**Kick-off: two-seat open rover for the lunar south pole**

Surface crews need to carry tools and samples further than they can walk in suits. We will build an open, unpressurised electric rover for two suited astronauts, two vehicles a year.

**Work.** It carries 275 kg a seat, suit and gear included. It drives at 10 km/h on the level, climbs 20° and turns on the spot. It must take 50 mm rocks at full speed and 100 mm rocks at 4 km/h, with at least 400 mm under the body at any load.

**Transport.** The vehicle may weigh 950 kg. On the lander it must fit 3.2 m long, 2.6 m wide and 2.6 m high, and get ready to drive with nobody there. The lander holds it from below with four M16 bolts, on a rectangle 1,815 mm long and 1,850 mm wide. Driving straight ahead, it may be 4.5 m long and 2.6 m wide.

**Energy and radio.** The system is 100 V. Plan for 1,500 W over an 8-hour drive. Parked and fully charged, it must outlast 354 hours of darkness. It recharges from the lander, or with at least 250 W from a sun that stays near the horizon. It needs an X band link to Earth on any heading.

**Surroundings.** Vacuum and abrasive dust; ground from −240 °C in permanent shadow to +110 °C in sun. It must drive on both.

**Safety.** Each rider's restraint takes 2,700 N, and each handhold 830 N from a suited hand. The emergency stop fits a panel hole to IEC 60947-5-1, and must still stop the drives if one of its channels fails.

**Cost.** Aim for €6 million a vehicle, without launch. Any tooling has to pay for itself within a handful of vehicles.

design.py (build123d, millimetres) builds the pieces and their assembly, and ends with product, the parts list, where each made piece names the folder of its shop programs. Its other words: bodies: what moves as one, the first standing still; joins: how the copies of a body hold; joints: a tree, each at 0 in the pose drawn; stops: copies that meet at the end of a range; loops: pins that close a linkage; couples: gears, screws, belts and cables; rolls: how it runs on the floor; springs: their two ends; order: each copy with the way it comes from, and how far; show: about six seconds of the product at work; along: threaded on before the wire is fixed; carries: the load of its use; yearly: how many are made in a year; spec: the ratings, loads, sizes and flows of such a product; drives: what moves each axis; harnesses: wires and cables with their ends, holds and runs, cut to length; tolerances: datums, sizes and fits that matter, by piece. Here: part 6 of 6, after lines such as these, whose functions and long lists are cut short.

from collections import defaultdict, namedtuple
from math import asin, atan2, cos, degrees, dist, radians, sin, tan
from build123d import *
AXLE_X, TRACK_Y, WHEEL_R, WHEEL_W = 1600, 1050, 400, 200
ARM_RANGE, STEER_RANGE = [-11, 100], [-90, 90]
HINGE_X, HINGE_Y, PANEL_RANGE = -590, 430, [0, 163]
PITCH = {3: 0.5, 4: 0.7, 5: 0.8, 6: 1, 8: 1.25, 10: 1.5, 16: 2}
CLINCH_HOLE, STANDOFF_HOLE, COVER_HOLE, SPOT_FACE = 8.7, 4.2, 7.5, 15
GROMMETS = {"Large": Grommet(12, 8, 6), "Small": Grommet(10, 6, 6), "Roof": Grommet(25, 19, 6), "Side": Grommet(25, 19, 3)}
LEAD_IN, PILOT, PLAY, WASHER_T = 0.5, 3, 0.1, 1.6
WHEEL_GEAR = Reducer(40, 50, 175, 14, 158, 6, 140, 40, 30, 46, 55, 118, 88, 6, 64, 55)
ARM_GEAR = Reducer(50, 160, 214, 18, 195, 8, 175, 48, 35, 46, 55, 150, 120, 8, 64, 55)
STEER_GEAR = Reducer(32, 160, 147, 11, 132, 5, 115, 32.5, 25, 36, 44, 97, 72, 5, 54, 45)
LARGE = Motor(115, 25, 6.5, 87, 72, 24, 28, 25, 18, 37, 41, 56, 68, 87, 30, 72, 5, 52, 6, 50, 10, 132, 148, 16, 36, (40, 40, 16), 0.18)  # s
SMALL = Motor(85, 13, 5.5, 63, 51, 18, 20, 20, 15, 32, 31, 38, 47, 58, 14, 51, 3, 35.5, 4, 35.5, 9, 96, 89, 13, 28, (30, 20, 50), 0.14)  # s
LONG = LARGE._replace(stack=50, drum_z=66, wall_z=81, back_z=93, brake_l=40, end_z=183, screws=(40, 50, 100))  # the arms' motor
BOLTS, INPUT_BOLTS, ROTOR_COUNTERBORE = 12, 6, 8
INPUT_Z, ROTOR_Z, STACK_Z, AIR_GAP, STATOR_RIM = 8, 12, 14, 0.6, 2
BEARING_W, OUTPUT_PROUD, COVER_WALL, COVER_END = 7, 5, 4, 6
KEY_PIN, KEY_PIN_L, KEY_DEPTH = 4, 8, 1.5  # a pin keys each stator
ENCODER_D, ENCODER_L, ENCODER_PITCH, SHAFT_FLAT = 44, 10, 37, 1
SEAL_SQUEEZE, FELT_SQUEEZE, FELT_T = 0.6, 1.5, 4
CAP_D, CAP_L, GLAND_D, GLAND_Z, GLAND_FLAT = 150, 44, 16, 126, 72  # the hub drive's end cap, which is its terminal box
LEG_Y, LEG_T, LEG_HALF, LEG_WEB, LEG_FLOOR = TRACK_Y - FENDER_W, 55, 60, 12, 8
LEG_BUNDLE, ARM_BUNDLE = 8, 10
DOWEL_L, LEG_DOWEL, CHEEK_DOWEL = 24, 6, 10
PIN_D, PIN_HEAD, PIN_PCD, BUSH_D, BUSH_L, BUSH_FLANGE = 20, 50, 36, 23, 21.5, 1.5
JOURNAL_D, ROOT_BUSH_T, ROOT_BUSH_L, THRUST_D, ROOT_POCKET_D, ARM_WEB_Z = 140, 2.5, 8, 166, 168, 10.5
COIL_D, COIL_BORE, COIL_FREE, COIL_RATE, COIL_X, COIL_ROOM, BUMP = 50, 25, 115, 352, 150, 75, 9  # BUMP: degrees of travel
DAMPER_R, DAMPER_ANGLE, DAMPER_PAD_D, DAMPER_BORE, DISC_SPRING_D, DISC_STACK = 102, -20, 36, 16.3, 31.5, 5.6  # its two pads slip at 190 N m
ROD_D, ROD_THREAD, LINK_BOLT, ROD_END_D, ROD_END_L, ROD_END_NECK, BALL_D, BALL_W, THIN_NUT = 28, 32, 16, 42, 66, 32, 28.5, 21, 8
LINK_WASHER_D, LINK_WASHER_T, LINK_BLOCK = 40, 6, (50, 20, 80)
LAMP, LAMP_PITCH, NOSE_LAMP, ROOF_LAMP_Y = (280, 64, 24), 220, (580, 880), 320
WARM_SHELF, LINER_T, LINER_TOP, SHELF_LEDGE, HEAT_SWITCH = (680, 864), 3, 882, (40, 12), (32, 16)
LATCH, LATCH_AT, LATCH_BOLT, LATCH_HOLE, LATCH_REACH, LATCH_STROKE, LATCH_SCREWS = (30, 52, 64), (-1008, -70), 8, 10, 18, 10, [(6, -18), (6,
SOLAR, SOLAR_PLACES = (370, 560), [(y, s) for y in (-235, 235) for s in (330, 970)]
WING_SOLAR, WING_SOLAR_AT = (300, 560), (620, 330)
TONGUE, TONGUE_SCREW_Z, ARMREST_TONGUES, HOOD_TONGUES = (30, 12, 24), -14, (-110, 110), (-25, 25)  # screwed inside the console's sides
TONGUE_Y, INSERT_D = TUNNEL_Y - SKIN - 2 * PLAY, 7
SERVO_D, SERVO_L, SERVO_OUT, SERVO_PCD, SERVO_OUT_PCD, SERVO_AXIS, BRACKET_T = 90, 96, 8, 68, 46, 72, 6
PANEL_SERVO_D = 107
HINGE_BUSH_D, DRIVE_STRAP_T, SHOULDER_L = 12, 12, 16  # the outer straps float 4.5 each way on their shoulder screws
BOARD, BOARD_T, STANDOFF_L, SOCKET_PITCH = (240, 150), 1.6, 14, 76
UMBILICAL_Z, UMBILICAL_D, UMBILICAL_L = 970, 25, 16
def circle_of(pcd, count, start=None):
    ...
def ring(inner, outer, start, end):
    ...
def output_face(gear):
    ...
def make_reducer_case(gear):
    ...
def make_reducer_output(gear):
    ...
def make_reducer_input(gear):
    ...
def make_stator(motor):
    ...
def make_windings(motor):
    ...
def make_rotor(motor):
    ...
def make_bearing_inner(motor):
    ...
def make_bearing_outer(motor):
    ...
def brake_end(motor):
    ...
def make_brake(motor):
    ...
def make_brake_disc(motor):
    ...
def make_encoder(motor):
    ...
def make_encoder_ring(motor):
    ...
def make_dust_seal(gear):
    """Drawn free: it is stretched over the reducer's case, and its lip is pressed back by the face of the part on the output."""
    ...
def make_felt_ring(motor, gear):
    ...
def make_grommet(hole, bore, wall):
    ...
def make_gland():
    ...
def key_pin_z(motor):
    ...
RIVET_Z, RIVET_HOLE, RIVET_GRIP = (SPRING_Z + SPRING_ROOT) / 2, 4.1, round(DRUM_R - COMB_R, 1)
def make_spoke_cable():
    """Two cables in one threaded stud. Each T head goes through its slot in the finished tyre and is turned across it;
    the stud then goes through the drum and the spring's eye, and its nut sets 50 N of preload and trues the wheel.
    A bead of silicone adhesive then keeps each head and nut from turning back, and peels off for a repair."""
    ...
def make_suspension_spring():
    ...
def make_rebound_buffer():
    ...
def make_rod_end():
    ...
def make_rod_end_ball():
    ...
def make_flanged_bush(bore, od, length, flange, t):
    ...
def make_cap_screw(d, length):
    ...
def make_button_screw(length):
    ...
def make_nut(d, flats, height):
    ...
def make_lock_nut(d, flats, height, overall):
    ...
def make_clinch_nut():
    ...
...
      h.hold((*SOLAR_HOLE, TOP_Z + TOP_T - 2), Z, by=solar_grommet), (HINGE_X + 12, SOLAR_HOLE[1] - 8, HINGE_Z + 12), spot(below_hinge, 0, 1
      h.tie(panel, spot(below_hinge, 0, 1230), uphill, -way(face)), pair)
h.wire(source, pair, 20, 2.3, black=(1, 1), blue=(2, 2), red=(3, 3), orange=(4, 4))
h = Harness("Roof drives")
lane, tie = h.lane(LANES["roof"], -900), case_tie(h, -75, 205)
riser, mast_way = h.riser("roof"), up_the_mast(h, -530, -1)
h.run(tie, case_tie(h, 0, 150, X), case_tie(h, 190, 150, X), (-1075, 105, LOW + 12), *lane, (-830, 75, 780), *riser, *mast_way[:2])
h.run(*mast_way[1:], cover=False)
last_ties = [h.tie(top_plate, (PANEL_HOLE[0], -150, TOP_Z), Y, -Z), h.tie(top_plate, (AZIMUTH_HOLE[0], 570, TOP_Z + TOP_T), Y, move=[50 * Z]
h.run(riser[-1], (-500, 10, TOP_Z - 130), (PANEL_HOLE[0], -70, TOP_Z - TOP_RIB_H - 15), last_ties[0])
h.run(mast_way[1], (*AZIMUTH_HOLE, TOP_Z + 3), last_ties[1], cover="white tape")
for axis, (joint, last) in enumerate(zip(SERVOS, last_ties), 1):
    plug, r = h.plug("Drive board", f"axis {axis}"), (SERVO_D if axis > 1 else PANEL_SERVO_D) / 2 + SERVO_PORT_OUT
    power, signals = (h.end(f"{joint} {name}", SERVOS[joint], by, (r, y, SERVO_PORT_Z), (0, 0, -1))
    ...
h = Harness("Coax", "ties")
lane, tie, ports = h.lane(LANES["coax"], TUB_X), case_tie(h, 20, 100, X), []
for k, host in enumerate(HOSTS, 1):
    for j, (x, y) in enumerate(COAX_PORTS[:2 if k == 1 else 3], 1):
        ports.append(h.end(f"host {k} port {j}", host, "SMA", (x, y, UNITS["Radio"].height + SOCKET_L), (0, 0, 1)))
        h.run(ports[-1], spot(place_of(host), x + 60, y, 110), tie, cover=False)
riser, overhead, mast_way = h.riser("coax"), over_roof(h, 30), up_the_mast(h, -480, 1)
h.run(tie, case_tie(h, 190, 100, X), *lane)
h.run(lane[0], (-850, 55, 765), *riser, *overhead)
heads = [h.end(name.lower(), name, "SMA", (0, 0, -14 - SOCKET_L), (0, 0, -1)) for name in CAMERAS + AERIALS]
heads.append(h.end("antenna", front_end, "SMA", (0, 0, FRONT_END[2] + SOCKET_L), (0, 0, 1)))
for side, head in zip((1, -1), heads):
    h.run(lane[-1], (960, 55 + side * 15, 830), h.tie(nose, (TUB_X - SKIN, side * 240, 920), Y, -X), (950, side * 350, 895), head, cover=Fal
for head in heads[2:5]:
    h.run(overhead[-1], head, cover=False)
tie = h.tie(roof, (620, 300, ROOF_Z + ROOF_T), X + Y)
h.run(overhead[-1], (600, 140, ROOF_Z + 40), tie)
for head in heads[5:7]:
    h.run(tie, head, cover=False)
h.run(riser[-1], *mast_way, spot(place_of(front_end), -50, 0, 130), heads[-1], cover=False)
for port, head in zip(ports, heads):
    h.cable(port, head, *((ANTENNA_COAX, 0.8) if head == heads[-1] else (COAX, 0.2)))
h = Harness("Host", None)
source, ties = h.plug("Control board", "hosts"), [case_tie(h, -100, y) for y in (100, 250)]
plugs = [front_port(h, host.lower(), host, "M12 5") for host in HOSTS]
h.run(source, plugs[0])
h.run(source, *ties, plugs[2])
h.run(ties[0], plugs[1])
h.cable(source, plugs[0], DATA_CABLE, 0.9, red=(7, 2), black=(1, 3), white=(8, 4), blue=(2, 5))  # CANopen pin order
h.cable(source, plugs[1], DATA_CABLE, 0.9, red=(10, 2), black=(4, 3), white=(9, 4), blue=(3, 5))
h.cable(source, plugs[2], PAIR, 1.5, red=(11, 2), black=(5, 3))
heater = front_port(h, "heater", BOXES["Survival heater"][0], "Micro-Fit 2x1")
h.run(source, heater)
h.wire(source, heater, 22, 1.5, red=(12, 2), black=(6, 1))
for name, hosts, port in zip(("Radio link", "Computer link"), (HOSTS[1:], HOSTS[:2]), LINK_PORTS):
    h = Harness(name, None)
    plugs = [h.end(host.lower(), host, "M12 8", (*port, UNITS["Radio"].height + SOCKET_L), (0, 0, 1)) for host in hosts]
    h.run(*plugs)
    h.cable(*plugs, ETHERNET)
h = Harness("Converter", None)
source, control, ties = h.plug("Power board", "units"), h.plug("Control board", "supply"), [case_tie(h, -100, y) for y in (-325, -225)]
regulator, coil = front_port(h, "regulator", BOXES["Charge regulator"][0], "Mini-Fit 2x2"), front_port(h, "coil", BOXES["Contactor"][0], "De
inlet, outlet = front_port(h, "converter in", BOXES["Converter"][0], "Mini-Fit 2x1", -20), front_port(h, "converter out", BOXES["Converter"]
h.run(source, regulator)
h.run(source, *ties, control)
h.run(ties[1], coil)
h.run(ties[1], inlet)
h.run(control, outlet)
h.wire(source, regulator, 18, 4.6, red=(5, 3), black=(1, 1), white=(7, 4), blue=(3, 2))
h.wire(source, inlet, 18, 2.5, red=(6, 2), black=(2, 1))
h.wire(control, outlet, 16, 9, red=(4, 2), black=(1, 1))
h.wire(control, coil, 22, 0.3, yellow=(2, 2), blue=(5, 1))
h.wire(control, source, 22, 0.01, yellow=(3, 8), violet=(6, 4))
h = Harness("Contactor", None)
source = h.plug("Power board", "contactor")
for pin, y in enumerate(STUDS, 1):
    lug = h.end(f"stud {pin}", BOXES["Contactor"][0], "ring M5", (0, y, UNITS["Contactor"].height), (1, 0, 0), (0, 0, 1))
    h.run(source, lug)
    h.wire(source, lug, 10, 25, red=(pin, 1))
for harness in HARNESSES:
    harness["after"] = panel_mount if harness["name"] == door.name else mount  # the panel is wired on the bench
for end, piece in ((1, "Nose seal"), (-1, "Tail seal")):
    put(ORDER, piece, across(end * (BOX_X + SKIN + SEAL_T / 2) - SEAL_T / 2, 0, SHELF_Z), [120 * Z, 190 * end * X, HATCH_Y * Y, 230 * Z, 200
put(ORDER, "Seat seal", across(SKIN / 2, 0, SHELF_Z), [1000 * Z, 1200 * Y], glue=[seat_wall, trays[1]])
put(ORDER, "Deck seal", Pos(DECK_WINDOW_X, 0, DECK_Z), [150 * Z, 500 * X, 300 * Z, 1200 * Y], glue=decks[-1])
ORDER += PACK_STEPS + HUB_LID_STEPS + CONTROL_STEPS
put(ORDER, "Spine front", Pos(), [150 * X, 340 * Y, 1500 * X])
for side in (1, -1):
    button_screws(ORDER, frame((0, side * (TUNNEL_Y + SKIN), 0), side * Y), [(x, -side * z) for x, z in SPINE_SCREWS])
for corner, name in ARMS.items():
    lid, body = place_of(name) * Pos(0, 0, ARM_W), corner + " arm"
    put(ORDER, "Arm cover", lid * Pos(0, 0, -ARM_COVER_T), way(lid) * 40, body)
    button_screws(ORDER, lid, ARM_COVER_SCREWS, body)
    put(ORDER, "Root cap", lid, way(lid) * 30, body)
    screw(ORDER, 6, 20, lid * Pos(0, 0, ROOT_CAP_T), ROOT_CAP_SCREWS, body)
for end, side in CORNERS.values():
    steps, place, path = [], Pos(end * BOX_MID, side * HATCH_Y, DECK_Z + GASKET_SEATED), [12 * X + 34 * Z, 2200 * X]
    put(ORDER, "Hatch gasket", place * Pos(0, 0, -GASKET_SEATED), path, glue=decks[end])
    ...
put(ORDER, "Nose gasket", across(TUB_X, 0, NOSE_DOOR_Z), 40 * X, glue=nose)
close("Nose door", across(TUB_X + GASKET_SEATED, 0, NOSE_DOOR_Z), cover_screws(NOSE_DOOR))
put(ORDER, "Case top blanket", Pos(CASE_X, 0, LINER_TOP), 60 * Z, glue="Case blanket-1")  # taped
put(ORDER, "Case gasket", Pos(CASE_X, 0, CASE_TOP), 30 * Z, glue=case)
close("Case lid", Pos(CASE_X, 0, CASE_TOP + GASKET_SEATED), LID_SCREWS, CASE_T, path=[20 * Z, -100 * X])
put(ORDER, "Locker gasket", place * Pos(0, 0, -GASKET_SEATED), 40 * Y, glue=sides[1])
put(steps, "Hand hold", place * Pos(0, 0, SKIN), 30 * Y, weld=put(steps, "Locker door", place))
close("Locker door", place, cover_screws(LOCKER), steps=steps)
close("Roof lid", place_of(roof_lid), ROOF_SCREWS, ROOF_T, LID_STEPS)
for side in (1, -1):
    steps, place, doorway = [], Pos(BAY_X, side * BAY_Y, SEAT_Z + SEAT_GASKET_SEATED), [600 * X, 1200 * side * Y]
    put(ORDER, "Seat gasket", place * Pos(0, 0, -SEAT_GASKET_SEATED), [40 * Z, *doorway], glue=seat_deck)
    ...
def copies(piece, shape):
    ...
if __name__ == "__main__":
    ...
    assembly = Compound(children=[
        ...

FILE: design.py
        *copies("Hub dust seal", make_dust_seal(WHEEL_GEAR)),  # Hub dust seal
        *copies("Arm reducer case", make_reducer_case(ARM_GEAR)),  # Arm reducer case
        *copies("Arm reducer output", make_reducer_output(ARM_GEAR)),  # Arm reducer output
        *copies("Arm reducer input", make_reducer_input(ARM_GEAR)),  # Arm reducer input
        *copies("Arm dust seal", make_dust_seal(ARM_GEAR)),  # Arm dust seal
        *copies("Steering reducer case", make_reducer_case(STEER_GEAR)),  # Steering reducer case
        *copies("Steering reducer output", make_reducer_output(STEER_GEAR)),  # Steering reducer output
        *copies("Steering reducer input", make_reducer_input(STEER_GEAR)),  # Steering reducer input
        *copies("Steering dust seal", make_dust_seal(STEER_GEAR)),  # Steering dust seal
        *copies("Large motor stator", make_stator(LARGE)),  # Large motor stator
        *copies("Large motor windings", make_windings(LARGE)),  # Large motor windings
        *copies("Large motor rotor", make_rotor(LARGE)),  # Large motor rotor
        *copies("Large bearing inner ring", make_bearing_inner(LARGE)),  # Large bearing inner ring
        *copies("Large bearing outer ring", make_bearing_outer(LARGE)),  # Large bearing outer ring
        *copies("Large brake", make_brake(LARGE)),  # Large brake
        *copies("Large brake disc", make_brake_disc(LARGE)),  # Large brake disc
        *copies("Large encoder", make_encoder(LARGE)),  # Large encoder
        *copies("Large encoder ring", make_encoder_ring(LARGE)),  # Large encoder ring
        *copies("Long motor stator", make_stator(LONG)),  # Long motor stator
        *copies("Long motor windings", make_windings(LONG)),  # Long motor windings
        *copies("Long motor rotor", make_rotor(LONG)),  # Long motor rotor
        *copies("Long brake", make_brake(LONG)),  # Long brake
        *copies("Long brake disc", make_brake_disc(LONG)),  # Long brake disc
        *copies("Small motor stator", make_stator(SMALL)),  # Small motor stator
        *copies("Small motor windings", make_windings(SMALL)),  # Small motor windings
        *copies("Small motor rotor", make_rotor(SMALL)),  # Small motor rotor
        *copies("Small bearing inner ring", make_bearing_inner(SMALL)),  # Small bearing inner ring
        *copies("Small bearing outer ring", make_bearing_outer(SMALL)),  # Small bearing outer ring
        *copies("Small brake", make_brake(SMALL)),  # Small brake
        *copies("Small brake disc", make_brake_disc(SMALL)),  # Small brake disc
        *copies("Small encoder", make_encoder(SMALL)),  # Small encoder
        *copies("Small encoder ring", make_encoder_ring(SMALL)),  # Small encoder ring
        *copies("Spoke cable", make_spoke_cable()),  # Spoke cable
        *copies("Rivet", make_rivet()),  # Rivet
        *copies("Cable gland", make_gland()),  # Cable gland
        *copies("Large grommet", make_grommet(*GROMMETS["Large"])),  # Large grommet
        *copies("Small grommet", make_grommet(*GROMMETS["Small"])),  # Small grommet
        *copies("Roof grommet", make_grommet(*GROMMETS["Roof"])),  # Roof grommet
        *copies("Side grommet", make_grommet(*GROMMETS["Side"])),  # Side grommet
        *copies("Arm felt ring", make_felt_ring(LARGE, ARM_GEAR)),  # Arm felt ring
        *copies("Steering felt ring", make_felt_ring(SMALL, STEER_GEAR)),  # Steering felt ring
        *copies("Rod end", make_rod_end()),  # Rod end
        *copies("Rod end ball", make_rod_end_ball()),  # Rod end ball
        *copies("Jam nut", make_nut(LINK_BOLT, 24, THIN_NUT)),  # Jam nut
        *copies("Hinge jam nut", make_nut(8, 13, 4)),  # Hinge jam nut
        *copies("Lock nut", make_lock_nut(LINK_BOLT, 24, 14.8, 19.6)),  # Lock nut
        *copies("Link washer", ring(8.5, LINK_WASHER_D / 2, 0, LINK_WASHER_T)),  # Link washer
        *copies("Pivot bush", make_flanged_bush(PIN_D + 0.02, BUSH_D, BUSH_L, 30, BUSH_FLANGE)),  # Pivot bush
        *copies("Hinge bush", make_flanged_bush(10.02, 12, 7, 18, 1)),  # Hinge bush
        *copies("Shoulder screw", make_shoulder_screw(SHOULDER_L)),  # Shoulder screw
        *copies("Root bush", make_flanged_bush(JOURNAL_D, JOURNAL_D + 2 * ROOT_BUSH_T, ROOT_BUSH_L, THRUST_D, ROOT_BUSH_T)),  # Root bush
        *copies("Suspension spring", make_suspension_spring()),  # Suspension spring
        *copies("Rebound buffer", make_rebound_buffer()),  # Rebound buffer
        *copies("Damper pad", ring(DAMPER_BORE / 2, DAMPER_PAD_D / 2, 0, ROOT_BUSH_T)),  # Damper pad
        *copies("Damper disc springs", ring(DAMPER_BORE / 2, DISC_SPRING_D / 2, 0, DISC_STACK)),  # Damper disc springs
        *copies("Tie mount", make_tie_mount()),  # Tie mount
        *copies("Leg dowel", make_dowel(LEG_DOWEL)),  # Leg dowel
        *copies("Cheek dowel", make_dowel(CHEEK_DOWEL)),  # Cheek dowel
        *copies("Key pin", make_dowel(KEY_PIN, KEY_PIN_L)),  # Key pin
        *copies("Leg clip", make_cable_clip(LEG_BUNDLE)),  # Leg clip
        *copies("Arm clip", make_cable_clip(ARM_BUNDLE)),  # Arm clip
        *copies("Battery", make_battery()),  # Battery
        *copies("Pack blanket", make_pack_blanket()),  # Pack blanket
        *copies("Pack underblanket", make_pack_underblanket()),  # Pack underblanket
        *copies("Case blanket", make_case_blanket()),  # Case blanket
        *copies("Case top blanket", make_case_top_blanket()),  # Case top blanket
        *copies("Heat switch", make_heat_switch()),  # Heat switch
        *copies("Computer", make_unit("Computer")),  # Computer
        *copies("Radio", make_unit("Radio")),  # Radio
        *copies("Converter", make_unit("Converter")),  # Converter
        *copies("Charge regulator", make_unit("Charge regulator")),  # Charge regulator
        *copies("Contactor", make_unit("Contactor")),  # Contactor
        *copies("Braking resistor", make_unit("Braking resistor")),  # Braking resistor
        *copies("Survival heater", make_unit("Survival heater")),  # Survival heater
        *copies("Blocking diode", make_unit("Blocking diode")),  # Blocking diode
        *copies("Umbilical socket", make_umbilical_socket()),  # Umbilical socket
        *copies("Socket nut", make_nut(UMBILICAL_D, 30, 5)),  # Socket nut
        *copies("Gap pad", make_gap_pad()),  # Gap pad
        *copies("Lap belt", make_lap_belt()),  # Lap belt
        *copies("Lamp", make_lamp()),  # Lamp
        *copies("Camera", make_camera()),  # Camera
        *copies("Whip aerial", make_whip_aerial()),  # Whip aerial
        *copies("Panel nut", make_nut(16, 20, 5)),  # Panel nut
        *copies("Display", make_display()),  # Display
        *copies("Hand controller", make_hand_controller()),  # Hand controller
        *copies("T handle", make_t_handle()),  # T handle
        *copies("Emergency stop button", make_stop_button()),  # Emergency stop button
        *copies("Key switch", make_key_switch()),  # Key switch
        *copies("Heat-set insert", ring(3, INSERT_D / 2, -TONGUE[1], 0)),  # Heat-set insert
        *copies("Switch nut", make_nut(22, 28, 8)),  # Switch nut
        *copies("Solar module", make_solar_module(SOLAR)),  # Solar module
        *copies("Narrow solar module", make_solar_module(WING_SOLAR)),  # Narrow solar module
        *copies("Panel bumper", make_panel_bumper()),  # Panel bumper
        *copies("Panel latch", make_panel_latch()),  # Panel latch
        *copies("Latch bolt", make_latch_bolt()),  # Latch bolt
        *copies("Panel actuator", make_actuator(PANEL_SERVO_D)),  # Panel actuator

        *copies("Panel actuator output", make_actuator_output()),  # Panel actuator output
        *copies("Pointing actuator", make_actuator(SERVO_D)),  # Pointing actuator
        *copies("Pointing actuator output", make_actuator_output()),  # Pointing actuator output
        *copies("Wide washer", ring(3.2, 9, 0, WASHER_T)),  # Wide washer
        *copies("Pack washer", ring(4.2, 8, 0, WASHER_T)),  # Pack washer
        *copies("Antenna array", make_antenna_array()),  # Antenna array
        *copies("Antenna front end", make_front_end()),  # Antenna front end
        *copies("Clinch nut", make_clinch_nut()),  # Clinch nut
        *copies("Standoff", ring(1.5, STANDOFF_HOLE / 2, 0, STANDOFF_L)),  # Standoff
        *copies("Fender screw M6x20, nylon patch", make_button_screw(20)),  # Fender screw M6x20, nylon patch
        *copies("Cover screw M6x12, lock patch", make_button_screw(12)),  # Cover screw M6x12, lock patch
        *copies("Cap screw M3x8, thread lock", make_cap_screw(3, 8)),  # Cap screw M3x8, thread lock
        *copies("Cap screw M3x16, thread lock", make_cap_screw(3, 16)),  # Cap screw M3x16, thread lock
        *copies("Cap screw M3x20, thread lock", make_cap_screw(3, 20)),  # Cap screw M3x20, thread lock
        *copies("Cap screw M4x10, thread lock", make_cap_screw(4, 10)),  # Cap screw M4x10, thread lock
        *copies("Cap screw M4x16, thread lock", make_cap_screw(4, 16)),  # Cap screw M4x16, thread lock
        *copies("Cap screw M4x30, thread lock", make_cap_screw(4, 30)),  # Cap screw M4x30, thread lock
        *copies("Cap screw M4x40, thread lock", make_cap_screw(4, 40)),  # Cap screw M4x40, thread lock
        *copies("Cap screw M4x50, thread lock", make_cap_screw(4, 50)),  # Cap screw M4x50, thread lock
        *copies("Cap screw M5x12, thread lock", make_cap_screw(5, 12)),  # Cap screw M5x12, thread lock
        *copies("Cap screw M5x20, thread lock", make_cap_screw(5, 20)),  # Cap screw M5x20, thread lock
        *copies("Cap screw M5x40, thread lock", make_cap_screw(5, 40)),  # Cap screw M5x40, thread lock
        *copies("Cap screw M5x50, thread lock", make_cap_screw(5, 50)),  # Cap screw M5x50, thread lock
        *copies("Cap screw M6x12, thread lock", make_cap_screw(6, 12)),  # Cap screw M6x12, thread lock
        *copies("Cap screw M6x16, thread lock", make_cap_screw(6, 16)),  # Cap screw M6x16, thread lock
        *copies("Cap screw M6x18, thread lock", make_cap_screw(6, 18)),  # Cap screw M6x18, thread lock
        *copies("Cap screw M6x20, thread lock", make_cap_screw(6, 20)),  # Cap screw M6x20, thread lock
        *copies("Cap screw M6x25, thread lock", make_cap_screw(6, 25)),  # Cap screw M6x25, thread lock
        *copies("Cap screw M6x40, thread lock", make_cap_screw(6, 40)),  # Cap screw M6x40, thread lock
        *copies("Cap screw M6x100, thread lock", make_cap_screw(6, 100)),  # Cap screw M6x100, thread lock
        *copies("Cap screw M8x20, thread lock", make_cap_screw(8, 20)),  # Cap screw M8x20, thread lock
        *copies("Cap screw M8x25, thread lock", make_cap_screw(8, 25)),  # Cap screw M8x25, thread lock
        *copies("Cap screw M8x35, thread lock", make_cap_screw(8, 35)),  # Cap screw M8x35, thread lock
        *copies("Cap screw M8x50, thread lock", make_cap_screw(8, 50)),  # Cap screw M8x50, thread lock
        *copies("Cap screw M8x55, thread lock", make_cap_screw(8, 55)),  # Cap screw M8x55, thread lock
        *copies("Cap screw M8x65, thread lock", make_cap_screw(8, 65)),  # Cap screw M8x65, thread lock
        *copies("Cap screw M8x100, thread lock", make_cap_screw(8, 100)),  # Cap screw M8x100, thread lock
        *copies("Cap screw M10x25, thread lock", make_cap_screw(10, 25)),  # Cap screw M10x25, thread lock
        *copies("Cap screw M10x50, thread lock", make_cap_screw(10, 50)),  # Cap screw M10x50, thread lock
        *copies("Cap screw M16x100, thread lock", make_cap_screw(16, 100)),  # Cap screw M16x100, thread lock
        *copies("Cap screw M16x130, thread lock", make_cap_screw(16, 130)),  # Cap screw M16x130, thread lock
    ])


# ================================================================ pieces
SHEET, BILLET, STRONG = "aluminium 5052-H32", "aluminium 6061-T6", "aluminium 7075-T6"
STAINLESS, SPRING, TITANIUM = "stainless steel 304", "stainless spring steel 301", "titanium grade 2"
WHITE, GREY, YELLOW, BRIGHT, TAN = "white paint", "grey paint", "#d9a520 paint", "aluminium", "#c9a55c rubber"


def made(folder, material, finish, **more):
    return {"folder": folder, "material": material, "finish": finish, **more}


def bought(name, material, finish, grams, threads=None, **more):
    return {"bought": name, "material": material, "finish": finish, "grams": grams, **({"threads": threads} if threads else {}), **more}


def tapped(points, d, start, end, pitch=None, male=False):
    return [{"male": male, "d": d, "pitch": pitch or PITCH[d], "from": [*p, start], "to": [*p, end]} for p in points]


def neck(d, pitch, length):
    return tapped([(0, 0)], d, 0, -length, pitch, True)


def reducer_pieces(kind, gear, torque, grams):
    name = f"strain wave reducer, hollow unit {gear.size}, {gear.ratio} to 1, {torque} N m, with crossed roller output bearing"
    face = output_face(gear)
    return {
        f"{kind} reducer case": bought(name, "alloy steel", "grey steel", grams[0]),
        f"{kind} reducer output": bought(name, "bearing steel", "bright steel", grams[1], tapped(circle_of(gear.out_pcd, BOLTS), gear.out_screw, face, face + 2 * gear.out_screw + 1)),
        f"{kind} reducer input": bought(name, "alloy steel", "bright steel", grams[2], tapped(circle_of(gear.in_pcd, INPUT_BOLTS), 4, INPUT_Z, INPUT_Z - 10)),
        f"{kind} dust seal": bought(f"axial lip seal {gear.body} x 6, PTFE-faced FKM", "rubber FKM", "black rubber", 12),
    }


def motor_pieces(size, motor, torque, amps, hold, grams):
    name = f"frameless torque motor {motor.od} x {motor.stack}, bore {motor.bore}, {torque} N m at {amps} A, 100 V, with keyways and Pt1000, stack ground to js6"
    brake = f"spring-applied holding brake {hold} N m, 24 V, bore {motor.stub}, {motor.brake_d} x {motor.brake_l}" + ", with release screws" * (motor is not SMALL)
    return {
        f"{size} motor stator": bought(name, "laminated silicon steel", "steel", grams[0]),
        f"{size} motor windings": bought(name, "copper, potted", "copper", grams[1]),
        f"{size} motor rotor": bought(name, "steel ring with neodymium magnets", "nickel", grams[2]),
        f"{size} brake": bought(brake, "steel", "blackened steel", grams[3], tapped(circle_of(ENCODER_PITCH, 2), 3, brake_end(motor), brake_end(motor) - 7)),
        f"{size} brake disc": bought(brake, "steel", "steel", grams[4]),
    }


def stub_pieces(size, motor, bearing):
    encoder = f"hollow-shaft absolute multi-turn encoder, RS-485, 5 V, bore {motor.stub}"
    return {
        f"{size} bearing inner ring": {"bought": f"BEARING {bearing}"},
        f"{size} bearing outer ring": {"bought": f"BEARING {bearing}"},
        f"{size} encoder": bought(encoder, "aluminium", "black paint", 20),
        f"{size} encoder ring": bought(encoder, "steel", "steel", 12),
    }


def actuator_pieces(kind, size, torque, grams):
    name = f"hollow-shaft rotary servo actuator size {size}, brushless 100 V, strain wave gear 160 to 1, {torque} N m, brake, Pt1000, absolute encoder and two sockets"
    face = SERVO_L + SERVO_OUT
    return {
        f"{kind} actuator": bought(name, "aluminium", WHITE, grams, tapped(circle_of(SERVO_PCD, 4, 0), 6, 0, 12)),
        f"{kind} actuator output": bought(name, "steel", "bright steel", 400, tapped(circle_of(SERVO_OUT_PCD, 4), 6, face, face - 12)),
    }


BLANKET = "multi-layer insulation blanket, 30 aluminised films in glass cloth, sewn to size"
ROD_END = "rod end M16, male, bore 16, PTFE-lined, 45 kN"
SOLENOID = "solenoid bolt actuator 28 V 8 W, 10 N, bolt 8, stroke 10, shot by its spring, with wiper seal and position switch"
STICK = "T-handle hand controller, two axes, Hall sensors, 5 V, with enabling trigger"
PIECES = {
    "Belly": made("belly", SHEET, WHITE),
    "Right side": made("right_side", SHEET, WHITE),
    "Left side": made("left_side", SHEET, WHITE),
    "Corner plate": made("corner_plate", SHEET, WHITE),
    "Box wall": made("box_wall", SHEET, WHITE),
    "Seat wall": made("seat_wall", SHEET, WHITE),
    "Nose plate": made("nose_plate", SHEET, WHITE),
    "Tail plate": made("tail_plate", SHEET, WHITE),
    "Nose shield": made("nose_shield", SHEET, WHITE),
    "Nose corner": made("nose_corner", SHEET, WHITE),
    "Nose pad": made("nose_pad", SHEET, WHITE),
    "Hold down": made("hold_down", SHEET, WHITE),
    "Hold down rib": made("hold_down_rib", SHEET, WHITE),
    "Nose deck": made("nose_deck", SHEET, WHITE),
    "Tail deck": made("tail_deck", SHEET, WHITE),
    "Seat deck": made("seat_deck", SHEET, WHITE),
    "Deck hatch": made("deck_hatch", SHEET, WHITE),
    "Seat base": made("seat_base", SHEET, WHITE),
    "Locker door": made("locker_door", SHEET, WHITE),
    "Nose door": made("nose_door", SHEET, WHITE),
    "Shelf": made("shelf", SHEET, WHITE),
    "Cable tray": made("cable_tray", SHEET, WHITE),
    "Case": made("case", SHEET, WHITE),
    "Case lid": made("case_lid", SHEET, WHITE),
    "Case shelf": made("case_shelf", SHEET, WHITE),
    "Arch": made("arch", SHEET, WHITE),
    "Top plate": made("top_plate", SHEET, WHITE),
    "Top rib": made("top_rib", SHEET, WHITE),
    "Mast gusset": made("mast_gusset", SHEET, WHITE),
    "Lifting lug": made("lifting_lug", SHEET, WHITE),
    "Rail foot": made("rail_foot", SHEET, WHITE),
    "Post collar": made("post_collar", SHEET, WHITE),
    "Post cap": made("post_cap", SHEET, WHITE),
    "Tube cap": made("tube_cap", SHEET, WHITE),
    "Nose cleat": made("nose_cleat", SHEET, WHITE),
    "Nose rib": made("nose_rib", SHEET, WHITE),
    "Roof gusset": made("roof_gusset", SHEET, WHITE),
    "Header gusset": made("header_gusset", SHEET, WHITE),
    "Panel pad": made("panel_pad", SHEET, GREY),
    "Roof pan": made("roof_pan", SHEET, WHITE),
    "Roof lid": made("roof_lid", SHEET, WHITE),
    "Light bar": made("light_bar", SHEET, WHITE),
    "Console side": made("console_side", SHEET, WHITE),
    "Console front": made("console_front", SHEET, WHITE),
    "Console top": made("console_top", SHEET, WHITE),
    "Spine side": made("spine_side", SHEET, WHITE),
    "Spine front": made("spine_front", SHEET, WHITE),
    "Rear panel": made("rear_panel", SHEET, WHITE),
    "Actuator bracket": made("actuator_bracket", BILLET, WHITE),
    "Hinge bracket": made("hinge_bracket", SHEET, WHITE),
    "Arm cover": made("arm_cover", SHEET, WHITE),
    "Root shroud": made("root_shroud", SHEET, WHITE),
    "Grating": made("grating", SHEET, GREY),
    "Radiator wall": made("radiator_wall", SHEET, GREY),
    "Seat pan": made("seat_pan", SHEET, GREY),
    "Drive strap": made("drive_strap", SHEET, GREY),
    "Hinge strap": made("hinge_strap", SHEET, GREY),
    "Seat back": made("seat_back", SHEET, WHITE),
    "Case end": made("case_end", SHEET, "#6b5d55 paint"),
    "Sill": made("sill", BILLET, WHITE),
    "Floor joist": made("floor_joist", BILLET, WHITE),
    "Link block": made("link_block", BILLET, WHITE),
    "Link clevis": made("link_clevis", BILLET, WHITE),
    "Belt bar": made("belt_bar", BILLET, WHITE),
    "Hatch rib": made("hatch_rib", BILLET, WHITE),
    "Case ledge": made("case_ledge", BILLET, WHITE),
    "Shelf ledge": made("shelf_ledge", BILLET, WHITE),
    "Case end bar": made("case_end_bar", BILLET, WHITE),
    "Cold bar": made("cold_bar", BILLET, WHITE),
    "Mast spigot": made("mast_spigot", BILLET, WHITE),
    "Seat rail": made("seat_rail", BILLET, WHITE),
    "Nose beam": made("nose_beam", BILLET, WHITE),
    "Nose slat": made("nose_slat", BILLET, WHITE),
    "Battery bearer": made("battery_bearer", BILLET, WHITE),
    "Seat post": made("seat_post", BILLET, WHITE),
    "Panel rib": made("panel_rib", BILLET, WHITE),
    "Foot rib": made("foot_rib", BILLET, WHITE),
    "Antenna mast": made("antenna_mast", BILLET, WHITE),
    "Antenna root": made("antenna_root", BILLET, WHITE),
    "Antenna tray": made("antenna_tray", BILLET, WHITE),
    "Root cap": made("root_cap", BILLET, WHITE),
    "Left post": made("left_post", BILLET, WHITE),
    "Right post": made("right_post", BILLET, WHITE),
    "Side rail": made("side_rail", BILLET, WHITE),
    "Grab handle": made("grab_handle", BILLET, WHITE),
    "Console rail": made("grab_handle", BILLET, YELLOW),
    "Hand hold": made("pull_handle", BILLET, YELLOW),
    "Toe hold": made("pull_handle", BILLET, YELLOW),
    "Case handle": made("pull_handle", BILLET, "black paint"),
    "Arm": made("arm", STRONG, WHITE),
    "Arm hub": made("arm_hub", STRONG, BRIGHT),
    "Spring lever": made("spring_lever", STRONG, BRIGHT),
    "Spring seat": made("spring_seat", STRONG, BRIGHT),
    "Damper post": made("damper_post", "alloy steel 42CrMo4", "nickel"),
    "Leg": made("leg", STRONG, WHITE),
    "Leg head": made("leg_head", STRONG, WHITE),
    "Horn": made("horn", STRONG, WHITE),
    "Mirrored horn": made("mirrored_horn", STRONG, WHITE),
    "Cheek": made("cheek", STRONG, WHITE),
    "Mirrored cheek": made("mirrored_cheek", STRONG, WHITE),
    "Link rod": made("link_rod", STRONG, WHITE),
    "Hub housing": made("hub_housing", STRONG, WHITE),
    "Arm housing": made("arm_housing", STRONG, WHITE),
    "Steering housing": made("steering_housing", STRONG, WHITE),
    "Hub motor cover": made("hub_motor_cover", BILLET, WHITE),
    "Hub motor lid": made("hub_motor_lid", BILLET, WHITE),
    "Arm motor cover": made("arm_motor_cover", BILLET, BRIGHT),
    "Steering motor cover": made("steering_cover", BILLET, BRIGHT),
    "Large rotor shaft": made("large_rotor_shaft", TITANIUM, "titanium"),
    "Long rotor shaft": made("long_rotor_shaft", TITANIUM, "titanium"),
    "Small rotor shaft": made("small_rotor_shaft", TITANIUM, "titanium"),
    "Wheel hub": made("wheel_hub", BILLET, BRIGHT),
    "Hub disc": made("hub_disc", BILLET, BRIGHT),
    "Stop rim": made("stop_rim", BILLET, BRIGHT),
    "Hub cover": made("hub_cover", BILLET, BRIGHT),
    "Fender nut plate": made("fender_nut_plate", BILLET, BRIGHT),
    "Arm cable tube": made("arm_cable_tube", "PA6", "white plastic"),
    "Steering cable tube": made("steering_cable_tube", "PA6", "white plastic"),
    "Pack post": made("pack_post", "phenolic laminate", "#8a6a3c plastic"),
    "Wheel drum": made("wheel_drum", SHEET, BRIGHT),
    "Spring spacer": made("spring_spacer", SHEET, BRIGHT),
    "Centre cap": made("centre_cap", BILLET, "black paint"),
    "Nut ring": made("nut_ring", STAINLESS, "stainless steel"),
    "Pivot pin": made("pivot_pin", "alloy steel 42CrMo4", "nickel"),
    "Spring comb": made("spring_comb", SPRING, "stainless steel"),
    "Inner hoop": made("inner_hoop", SPRING, "stainless steel"),
    "Middle hoop": made("middle_hoop", SPRING, "stainless steel", flexible=True),
    "Outer hoop": made("outer_hoop", SPRING, "stainless steel", flexible=True),
    "Inner layer": made("inner_layer", "silicone", TAN),
    "Outer layer": made("outer_layer", "silicone", TAN),
    "Tread": made("tread", "silicone", TAN),
    "Hatch gasket": made("hatch_gasket", "foam", "grey rubber"),
    "Case gasket": made("case_gasket", "foam", "grey rubber"),
    "Case end gasket": made("case_end_gasket", "foam", "grey rubber"),
    "Nose gasket": made("nose_gasket", "foam", "grey rubber"),
    "Locker gasket": made("locker_gasket", "foam", "grey rubber"),
    "Seat gasket": made("seat_gasket", "silicone", "grey rubber"),
    "Nose seal": made("nose_seal", "foam", "grey rubber"),
    "Seat seal": made("seat_seal", "foam", "grey rubber"),
    "Tail seal": made("tail_seal", "foam", "grey rubber"),
    "Deck seal": made("deck_seal", "foam", "grey rubber"),
    "Inner fender": made("inner_fender", "ASA", "white plastic"),
    "Outer fender": made("outer_fender", "ASA", "white plastic"),
    "Fender strap": made("fender_strap", "ASA", "white plastic"),
    "Armrest": made("armrest", "PA12", "white plastic"),
    "Display hood": made("display_hood", "PA12", "white plastic"),
    "Drive board": made("drive_board", "FR4", "green"),
    "Power board": made("power_board", "FR4", "green"),
    "Control board": made("control_board", "FR4", "green"),
    **reducer_pieces("Hub", WHEEL_GEAR, 137, (5236, 1540, 660)),
    **reducer_pieces("Arm", ARM_GEAR, 611, (10200, 3200, 720)),
    **reducer_pieces("Steering", STEER_GEAR, 137, (3060, 900, 400)),
    **motor_pieces("Large", LARGE, 4.3, 12.7, 10, (549, 370, 367, 950, 70)),
    **motor_pieces("Long", LONG, 7.8, 4.3, 16, (1288, 370, 684, 1300, 80)),
    **motor_pieces("Small", SMALL, 1.4, 1.8, 1.5, (164, 168, 120, 170, 35)),
    **stub_pieces("Large", LARGE, 6805),
    **stub_pieces("Small", SMALL, 6804),
    "Spoke cable": bought("stainless wire rope 1.6 mm, two legs with swaged T heads, threaded stud and its lock nut", "stainless steel", "stainless steel", 11, flexible=True),
    "Rivet": {"bought": f"RIVET 4x{RIVET_GRIP}"},
    "Cable gland": bought("cable gland M16 x 1.5", "brass", "nickel", 22, neck(GLAND_D, 1.5, 8)),
    **{f"{size} grommet": bought(f"rubber grommet {hole} x {bore}, {wall} mm panel", "silicone", "black rubber", 2) for size, (hole, bore, wall) in GROMMETS.items()},
    **{f"{kind} felt ring": bought(f"soft PTFE felt washer {motor.tube - 2 * FELT_SQUEEZE:g} x {gear.bore} x {FELT_T}", "felt", "white felt", 2)
       for kind, motor, gear in (("Arm", LARGE, ARM_GEAR), ("Steering", SMALL, STEER_GEAR))},
    "Rod end": bought(ROD_END, "stainless steel", "stainless steel", 165, [{"male": True, "d": LINK_BOLT, "pitch": PITCH[LINK_BOLT], "from": [26, 0, 0], "to": [ROD_END_L, 0, 0]}]),
    "Rod end ball": bought(ROD_END, "bearing steel", "chrome", 50),
    "Jam nut": {"bought": "ISO4035 M16"},
    "Hinge jam nut": {"bought": "ISO4035 M8"},
    "Lock nut": {"bought": "ISO7040 M16"},
    "Link washer": bought("heavy washer DIN 7349 M16, 17 x 40 x 6, 300 HV", "steel", "nickel", 48),
    "Pivot bush": bought("flanged composite bush 20 x 23 x 21.5, flange 30", "steel-backed PTFE", "bronze", 20),
    "Hinge bush": bought("flanged composite bush 10 x 12 x 7, flange 18", "steel-backed PTFE", "bronze", 3),
    "Shoulder screw": bought("shoulder screw ISO 7379 10 x 16, M8, thread lock", "stainless steel", "stainless steel", 20, neck(8, PITCH[8], 11)),
    "Root bush": bought("flanged composite bush 140 x 145 x 8, flange 166", "steel-backed PTFE", "bronze", 160),
    "Suspension spring": bought(f"die spring ISO 10243, extra heavy, {COIL_D} x {COIL_BORE}, ends ground, free length {COIL_FREE}, {COIL_RATE} N/mm", "spring steel", YELLOW, 780),
    "Rebound buffer": bought("knitted wire buffer 25 x 10, M6 socket", "stainless steel", "stainless steel", 16, tapped([(0, 0)], 6, 0, 6)),
    "Damper pad": bought("brake lining washer 16.3 x 36 x 2.5, steel-cored, for dry running, friction 0.35", "sintered bronze", "bronze", 15),
    "Damper disc springs": bought("three disc springs DIN 2093 31.5 x 16.3 x 1.5 in series, free length 7.2, 2.7 kN at 5.6", "spring steel", "blackened steel", 20),
    "Leg dowel": {"bought": f"ISO2338 {LEG_DOWEL}x{DOWEL_L}"},
    "Cheek dowel": {"bought": f"ISO2338 {CHEEK_DOWEL}x{DOWEL_L}"},
    "Key pin": {"bought": f"ISO2338 {KEY_PIN}x{KEY_PIN_L}"},
    "Leg clip": bought(f"cushioned P-clip {LEG_BUNDLE} mm, M4", "stainless steel", "stainless steel", 4),
    "Arm clip": bought(f"cushioned P-clip {ARM_BUNDLE} mm, M4", "stainless steel", "stainless steel", 5),
    "Tie mount": bought("bonded cable tie mount 20 x 14", "PEEK", "#b9a583 plastic", 1),
    "Battery": bought("lithium-ion battery pack 100 V 70 Ah, with management system, protection, thermistors, heater, fuse, contactor and precharge", "aluminium", "#e3c04a paint", 47000),
    "Pack blanket": bought(f"{BLANKET}: hood 496 x 208 x 388", "fabric", "gold", 380),
    "Pack underblanket": bought(f"{BLANKET}: 496 x 208", "fabric", "gold", 65),
    "Case blanket": bought(f"{BLANKET}: liner 689 x 873 x 189", "fabric", "gold", 720),
    "Case top blanket": bought(f"{BLANKET}: 689 x 873", "fabric", "gold", 360, flexible=True),
    "Heat switch": bought("passive wax heat switch 32 x 16, M6, 0.75 W/K above 10 C, 0.008 W/K below 0 C", "aluminium", "gold", 50,
                          neck(6, PITCH[6], 10) + tapped([(0, 0)], 6, HEAT_SWITCH[1], HEAT_SWITCH[1] - 9)),
    "Computer": bought("vehicle computer 28 V 25 W, with inertial unit, camera inputs, two Ethernet ports and wake on CAN", "aluminium", "black paint", 900),
    "Radio": bought("radio transceiver 28 V 40 W, UHF, and X band modem with 70 MHz port and bias tee", "aluminium", "gold", 800),
    "Converter": bought("DC-DC converter 100 V to 28 V, 280 W", "aluminium", "aluminium", 1000),
    "Charge regulator": bought("buck-boost solar charge regulator, 40 to 150 V in, 5 A out, charge ends at 113 V", "aluminium", "black paint", 1000),
    "Contactor": bought("sealed DC contactor 200 V 100 A, coil 28 V", "PBT", "black plastic", 450),
    "Braking resistor": bought("aluminium-housed braking resistor 10 ohm, 100 V, 130 kJ a descent, with thermal cut-out", "aluminium", "gold", 1300),
    "Survival heater": bought("aluminium-housed heater 28 V 40 W, with thermostat at -35 C and thermal cut-out", "aluminium", "gold", 220),
    "Blocking diode": bought("blocking diode module 200 V 60 A, insulated base", "aluminium", "black paint", 90),
    "Umbilical socket": bought("panel socket M23, 6 female contacts, 250 V 28 A, M25 x 1.5 neck, with dust cap", "brass", "nickel", 90, neck(UMBILICAL_D, 1.5, UMBILICAL_L)),
    "Socket nut": bought("panel nut M25 x 1.5", "brass", "nickel", 12, tapped([(0, 0)], UMBILICAL_D, 0, 5, 1.5)),
    "Gap pad": bought("insulating thermal gap pad 220 x 25 x 2.5", "silicone", "grey rubber", 40),
    "Lap belt": bought("two-point lap belt 46 mm, 1600 long, 13 kN, with locking retractors and lift-lever buckle", "aramid webbing and steel", "dark grey plastic", 1100),
    "Lamp": bought("LED flood lamp 28 V 25 W", "aluminium", "#f4f1e0 plastic", 650, tapped([(side * LAMP_PITCH / 2, 0) for side in (1, -1)], 6, 0, 12)),
    "Camera": bought("camera module, power over coax, M16 x 1 neck", "aluminium", "black paint", 70, neck(16, 1, 14)),
    "Whip aerial": bought("UHF whip aerial, M16 x 1 neck", "glass fibre", "dark grey plastic", 90, neck(16, 1, 14)),
    "Panel nut": bought("panel nut M16 x 1", "brass", "nickel", 6, tapped([(0, 0)], 16, 0, 5, 1)),
    "Display": bought("crew display 28 V 10 W, CAN with terminator", "aluminium and glass", "black plastic", 550, tapped(DISPLAY_SCREWS, 6, 0, 9)),
    "Hand controller": bought(STICK, "aluminium", "black paint", 420, tapped(STICK_SCREWS, 6, 0, 11)),
    "T handle": bought(STICK, "aluminium", YELLOW, 260),
    "Emergency stop button": bought("emergency stop button, 60 mm mushroom, two channels, 28 V 2 A", "PA6", "red plastic", 90, neck(22, 1.5, 16)),
    "Key switch": bought("panel key switch 22 mm, off, park and drive, maintained, 2 NO, key free at off and park, with M8 socket", "zinc alloy", "chrome", 60, tapped([(0, 0)], 22, -3, -16, 1.5, True)),
    "Heat-set insert": {"bought": "INSERT M6x12"},
    "Switch nut": bought("panel nut M22 x 1.5", "PA6", "black plastic", 4, tapped([(0, 0)], 22, 0, 8, 1.5)),
    "Solar module": bought("solar cell module 370 x 560, 24 V 55 W", "glass", "#141c3c plastic", 330),
    "Narrow solar module": bought("solar cell module 300 x 560, 20 V 45 W", "glass", "#141c3c plastic", 270),
    "Panel bumper": bought("bonded bumper 22 x 12.5, 50 Shore A", "silicone", "black rubber", 3),
    "Panel latch": bought(SOLENOID, "steel", "nickel", 330, tapped(LATCH_SCREWS, 6, 0, -12)),
    "Latch bolt": bought(SOLENOID, "stainless steel", "stainless steel", 30),
    **actuator_pieces("Panel", 25, 140, 2700),  # 140 N m is this size's limit of mean torque, at a crawl; at full speed it gives 87
    **actuator_pieces("Pointing", 20, 52, 1800),
    "Antenna array": bought("X band patch array antenna 644 x 298", "PTFE laminate", "gold", 1300),
    "Antenna front end": bought("X band up- and down-converter with power and low-noise amplifiers, fed over its coax", "aluminium", "gold", 220),
    "Wide washer": bought("washer ISO 7093 M6", "stainless steel", "stainless steel", 3),
    "Pack washer": {"bought": "ISO7089 M8"},
    "Clinch nut": {"bought": "CLINCH M6"},
    "Standoff": {"bought": f"STANDOFF M3x{STANDOFF_L}"},
    "Fender screw M6x20, nylon patch": {"bought": "ISO7380 M6x20"},  # liquid locker would crack the fender
    "Cover screw M6x12, lock patch": {"bought": "ISO7380 M6x12"},

    **{name: {"bought": "ISO4762 " + name.split()[2].rstrip(",")} for name in PLACES if name.startswith("Cap screw")},
}


def housing_fits(motor, gear):
    """The seats of tail bearing and stator run true to the reducer's pilot."""
    pilot = [gear.body / 2, 0, -10]
    return {"general": "ISO 2768-mK", "datums": [[gear.od / 2 - 2, 0, (LEG_WEB if gear is WHEEL_GEAR else 0) - gear.depth], pilot],
            "features": [{"at": pilot, "size": "JS7"}, {"at": [motor.od / 2, 0, key_pin_z(motor)], "size": "JS7", "position": 0.05},
                         {"at": [motor.bearing / 2, 0, motor.wall_z + BEARING_W / 2], "size": "JS6", "position": 0.04, "ra": 0.8}]}


def shaft_fits(motor, gear):
    """The bearing's journal and the rotor's seat run true to the cup that sits on the reducer's input."""
    cup = [gear.in_d / 2, 0, INPUT_Z - 2]
    return {"general": "ISO 2768-mK", "datums": [[motor.hollow / 2 + 3, 0, INPUT_Z], cup],
            "features": [{"at": cup, "size": "JS7"}, {"at": [motor.bore / 2, 0, key_pin_z(motor)], "size": "JS7", "position": 0.05},
                         {"at": [motor.stub / 2, 0, motor.wall_z + BEARING_W / 2], "size": [0, 0.015], "position": 0.04, "ra": 0.8}]}


def arms_at(angle, rebound):
    return {f"{corner} {joint}": turn for corner in CORNERS for joint, turn in (("arm", angle + rebound), ("suspension", -rebound))}


TURN_ON_THE_SPOT = round(degrees(atan2(AXLE_X, TRACK_Y)))

product = {
    "name": "Crewed lunar rover (Astrolab CLV-1)",
    "yearly": 2,
    "pieces": PIECES,
    "bodies": BODIES,
    "joins": JOINS,
    "joints": JOINTS,
    "loops": LOOPS,
    "couples": COUPLES,
    "springs": COILS,
    "stops": STOPS,
    # Sized for lunar gravity: laden, an arm holds 390 N m of its 611 and lifts the belly off the ground with 520, and a wheel climbs 20 degrees with 111 of its 137.
    # Its spring then has 100 of 120 left at the wheel, and meets its stop at the gear's peak: a rock of 50 at 10 km/h asks 1230 N m, one of 100 at 4 km/h 1400.
    # On Earth the tub stands on trestles or hangs from an offloader.
    # Absolute encoders and the controller keep the ranges, and keep the antenna clear of the raised panel; the turning drives have no hard stops
    "drives": DRIVES,
    "rolls": {"along": [1, 0, 0], "wheels": WHEELS},
    "order": ORDER,
    "harnesses": HARNESSES,
    "tolerances": {
        **{f"{kind} housing": housing_fits(motor, gear) for kind, motor, gear in (("Hub", LARGE, WHEEL_GEAR), ("Arm", LONG, ARM_GEAR), ("Steering", SMALL, STEER_GEAR))},
        **{f"{size} rotor shaft": shaft_fits(motor, gear) for size, motor, gear in (("Large", LARGE, WHEEL_GEAR), ("Long", LONG, ARM_GEAR), ("Small", SMALL, STEER_GEAR))},
        # Each piece's program reams its own dowel holes; the fitter only passes the reamer through both, screwed up, before he pins them
        "together": [["Leg", "Leg head"], *(["Steering housing", plate] for plate in ("Horn", "Mirrored horn", "Cheek", "Mirrored cheek"))],
    },
    "carries": [{"on": [f"Seat pan-{k}"], "newtons": 450} for k in (1, 2)],  # 275 kg of suited crew and gear a seat, on the Moon
    "spec": {"grams": 950000, "size": [4000, 2300, 2600], "volts": 100, "watts": 1500, "run_hours": 8, "hot": {"Survival heater-1": 10},
             "loads": [{"on": "Belt bar-1", "newtons": 2700, "way": [1, 0, 1]}, {"on": "Console rail-1", "newtons": 830, "way": [0, 0, -1]}]},  # a rider stopped at 1 g; a suited hand
    "show": [
        {"move": {"roll": 1800, "antenna azimuth": 120, "antenna elevation": 30}, "seconds": 2},
        {"move": {**{f"{c} steering": -end * side * TURN_ON_THE_SPOT for c, (end, side) in CORNERS.items()}, "panel latch": LATCH_STROKE}, "seconds": 1},
        {"move": {**{f"{c} steering": 0 for c in CORNERS}, "rear panel": PANEL_RANGE[1]}, "seconds": 1.5},
        {"move": {"rear panel": 0, "antenna azimuth": 0, "antenna elevation": 0}, "seconds": 1},
        {"move": {**arms_at(ARM_RANGE[1], BUMP), "panel latch": 0}, "seconds": 1.5},
        {"move": arms_at(0, 0), "seconds": 1.5},
    ],
}
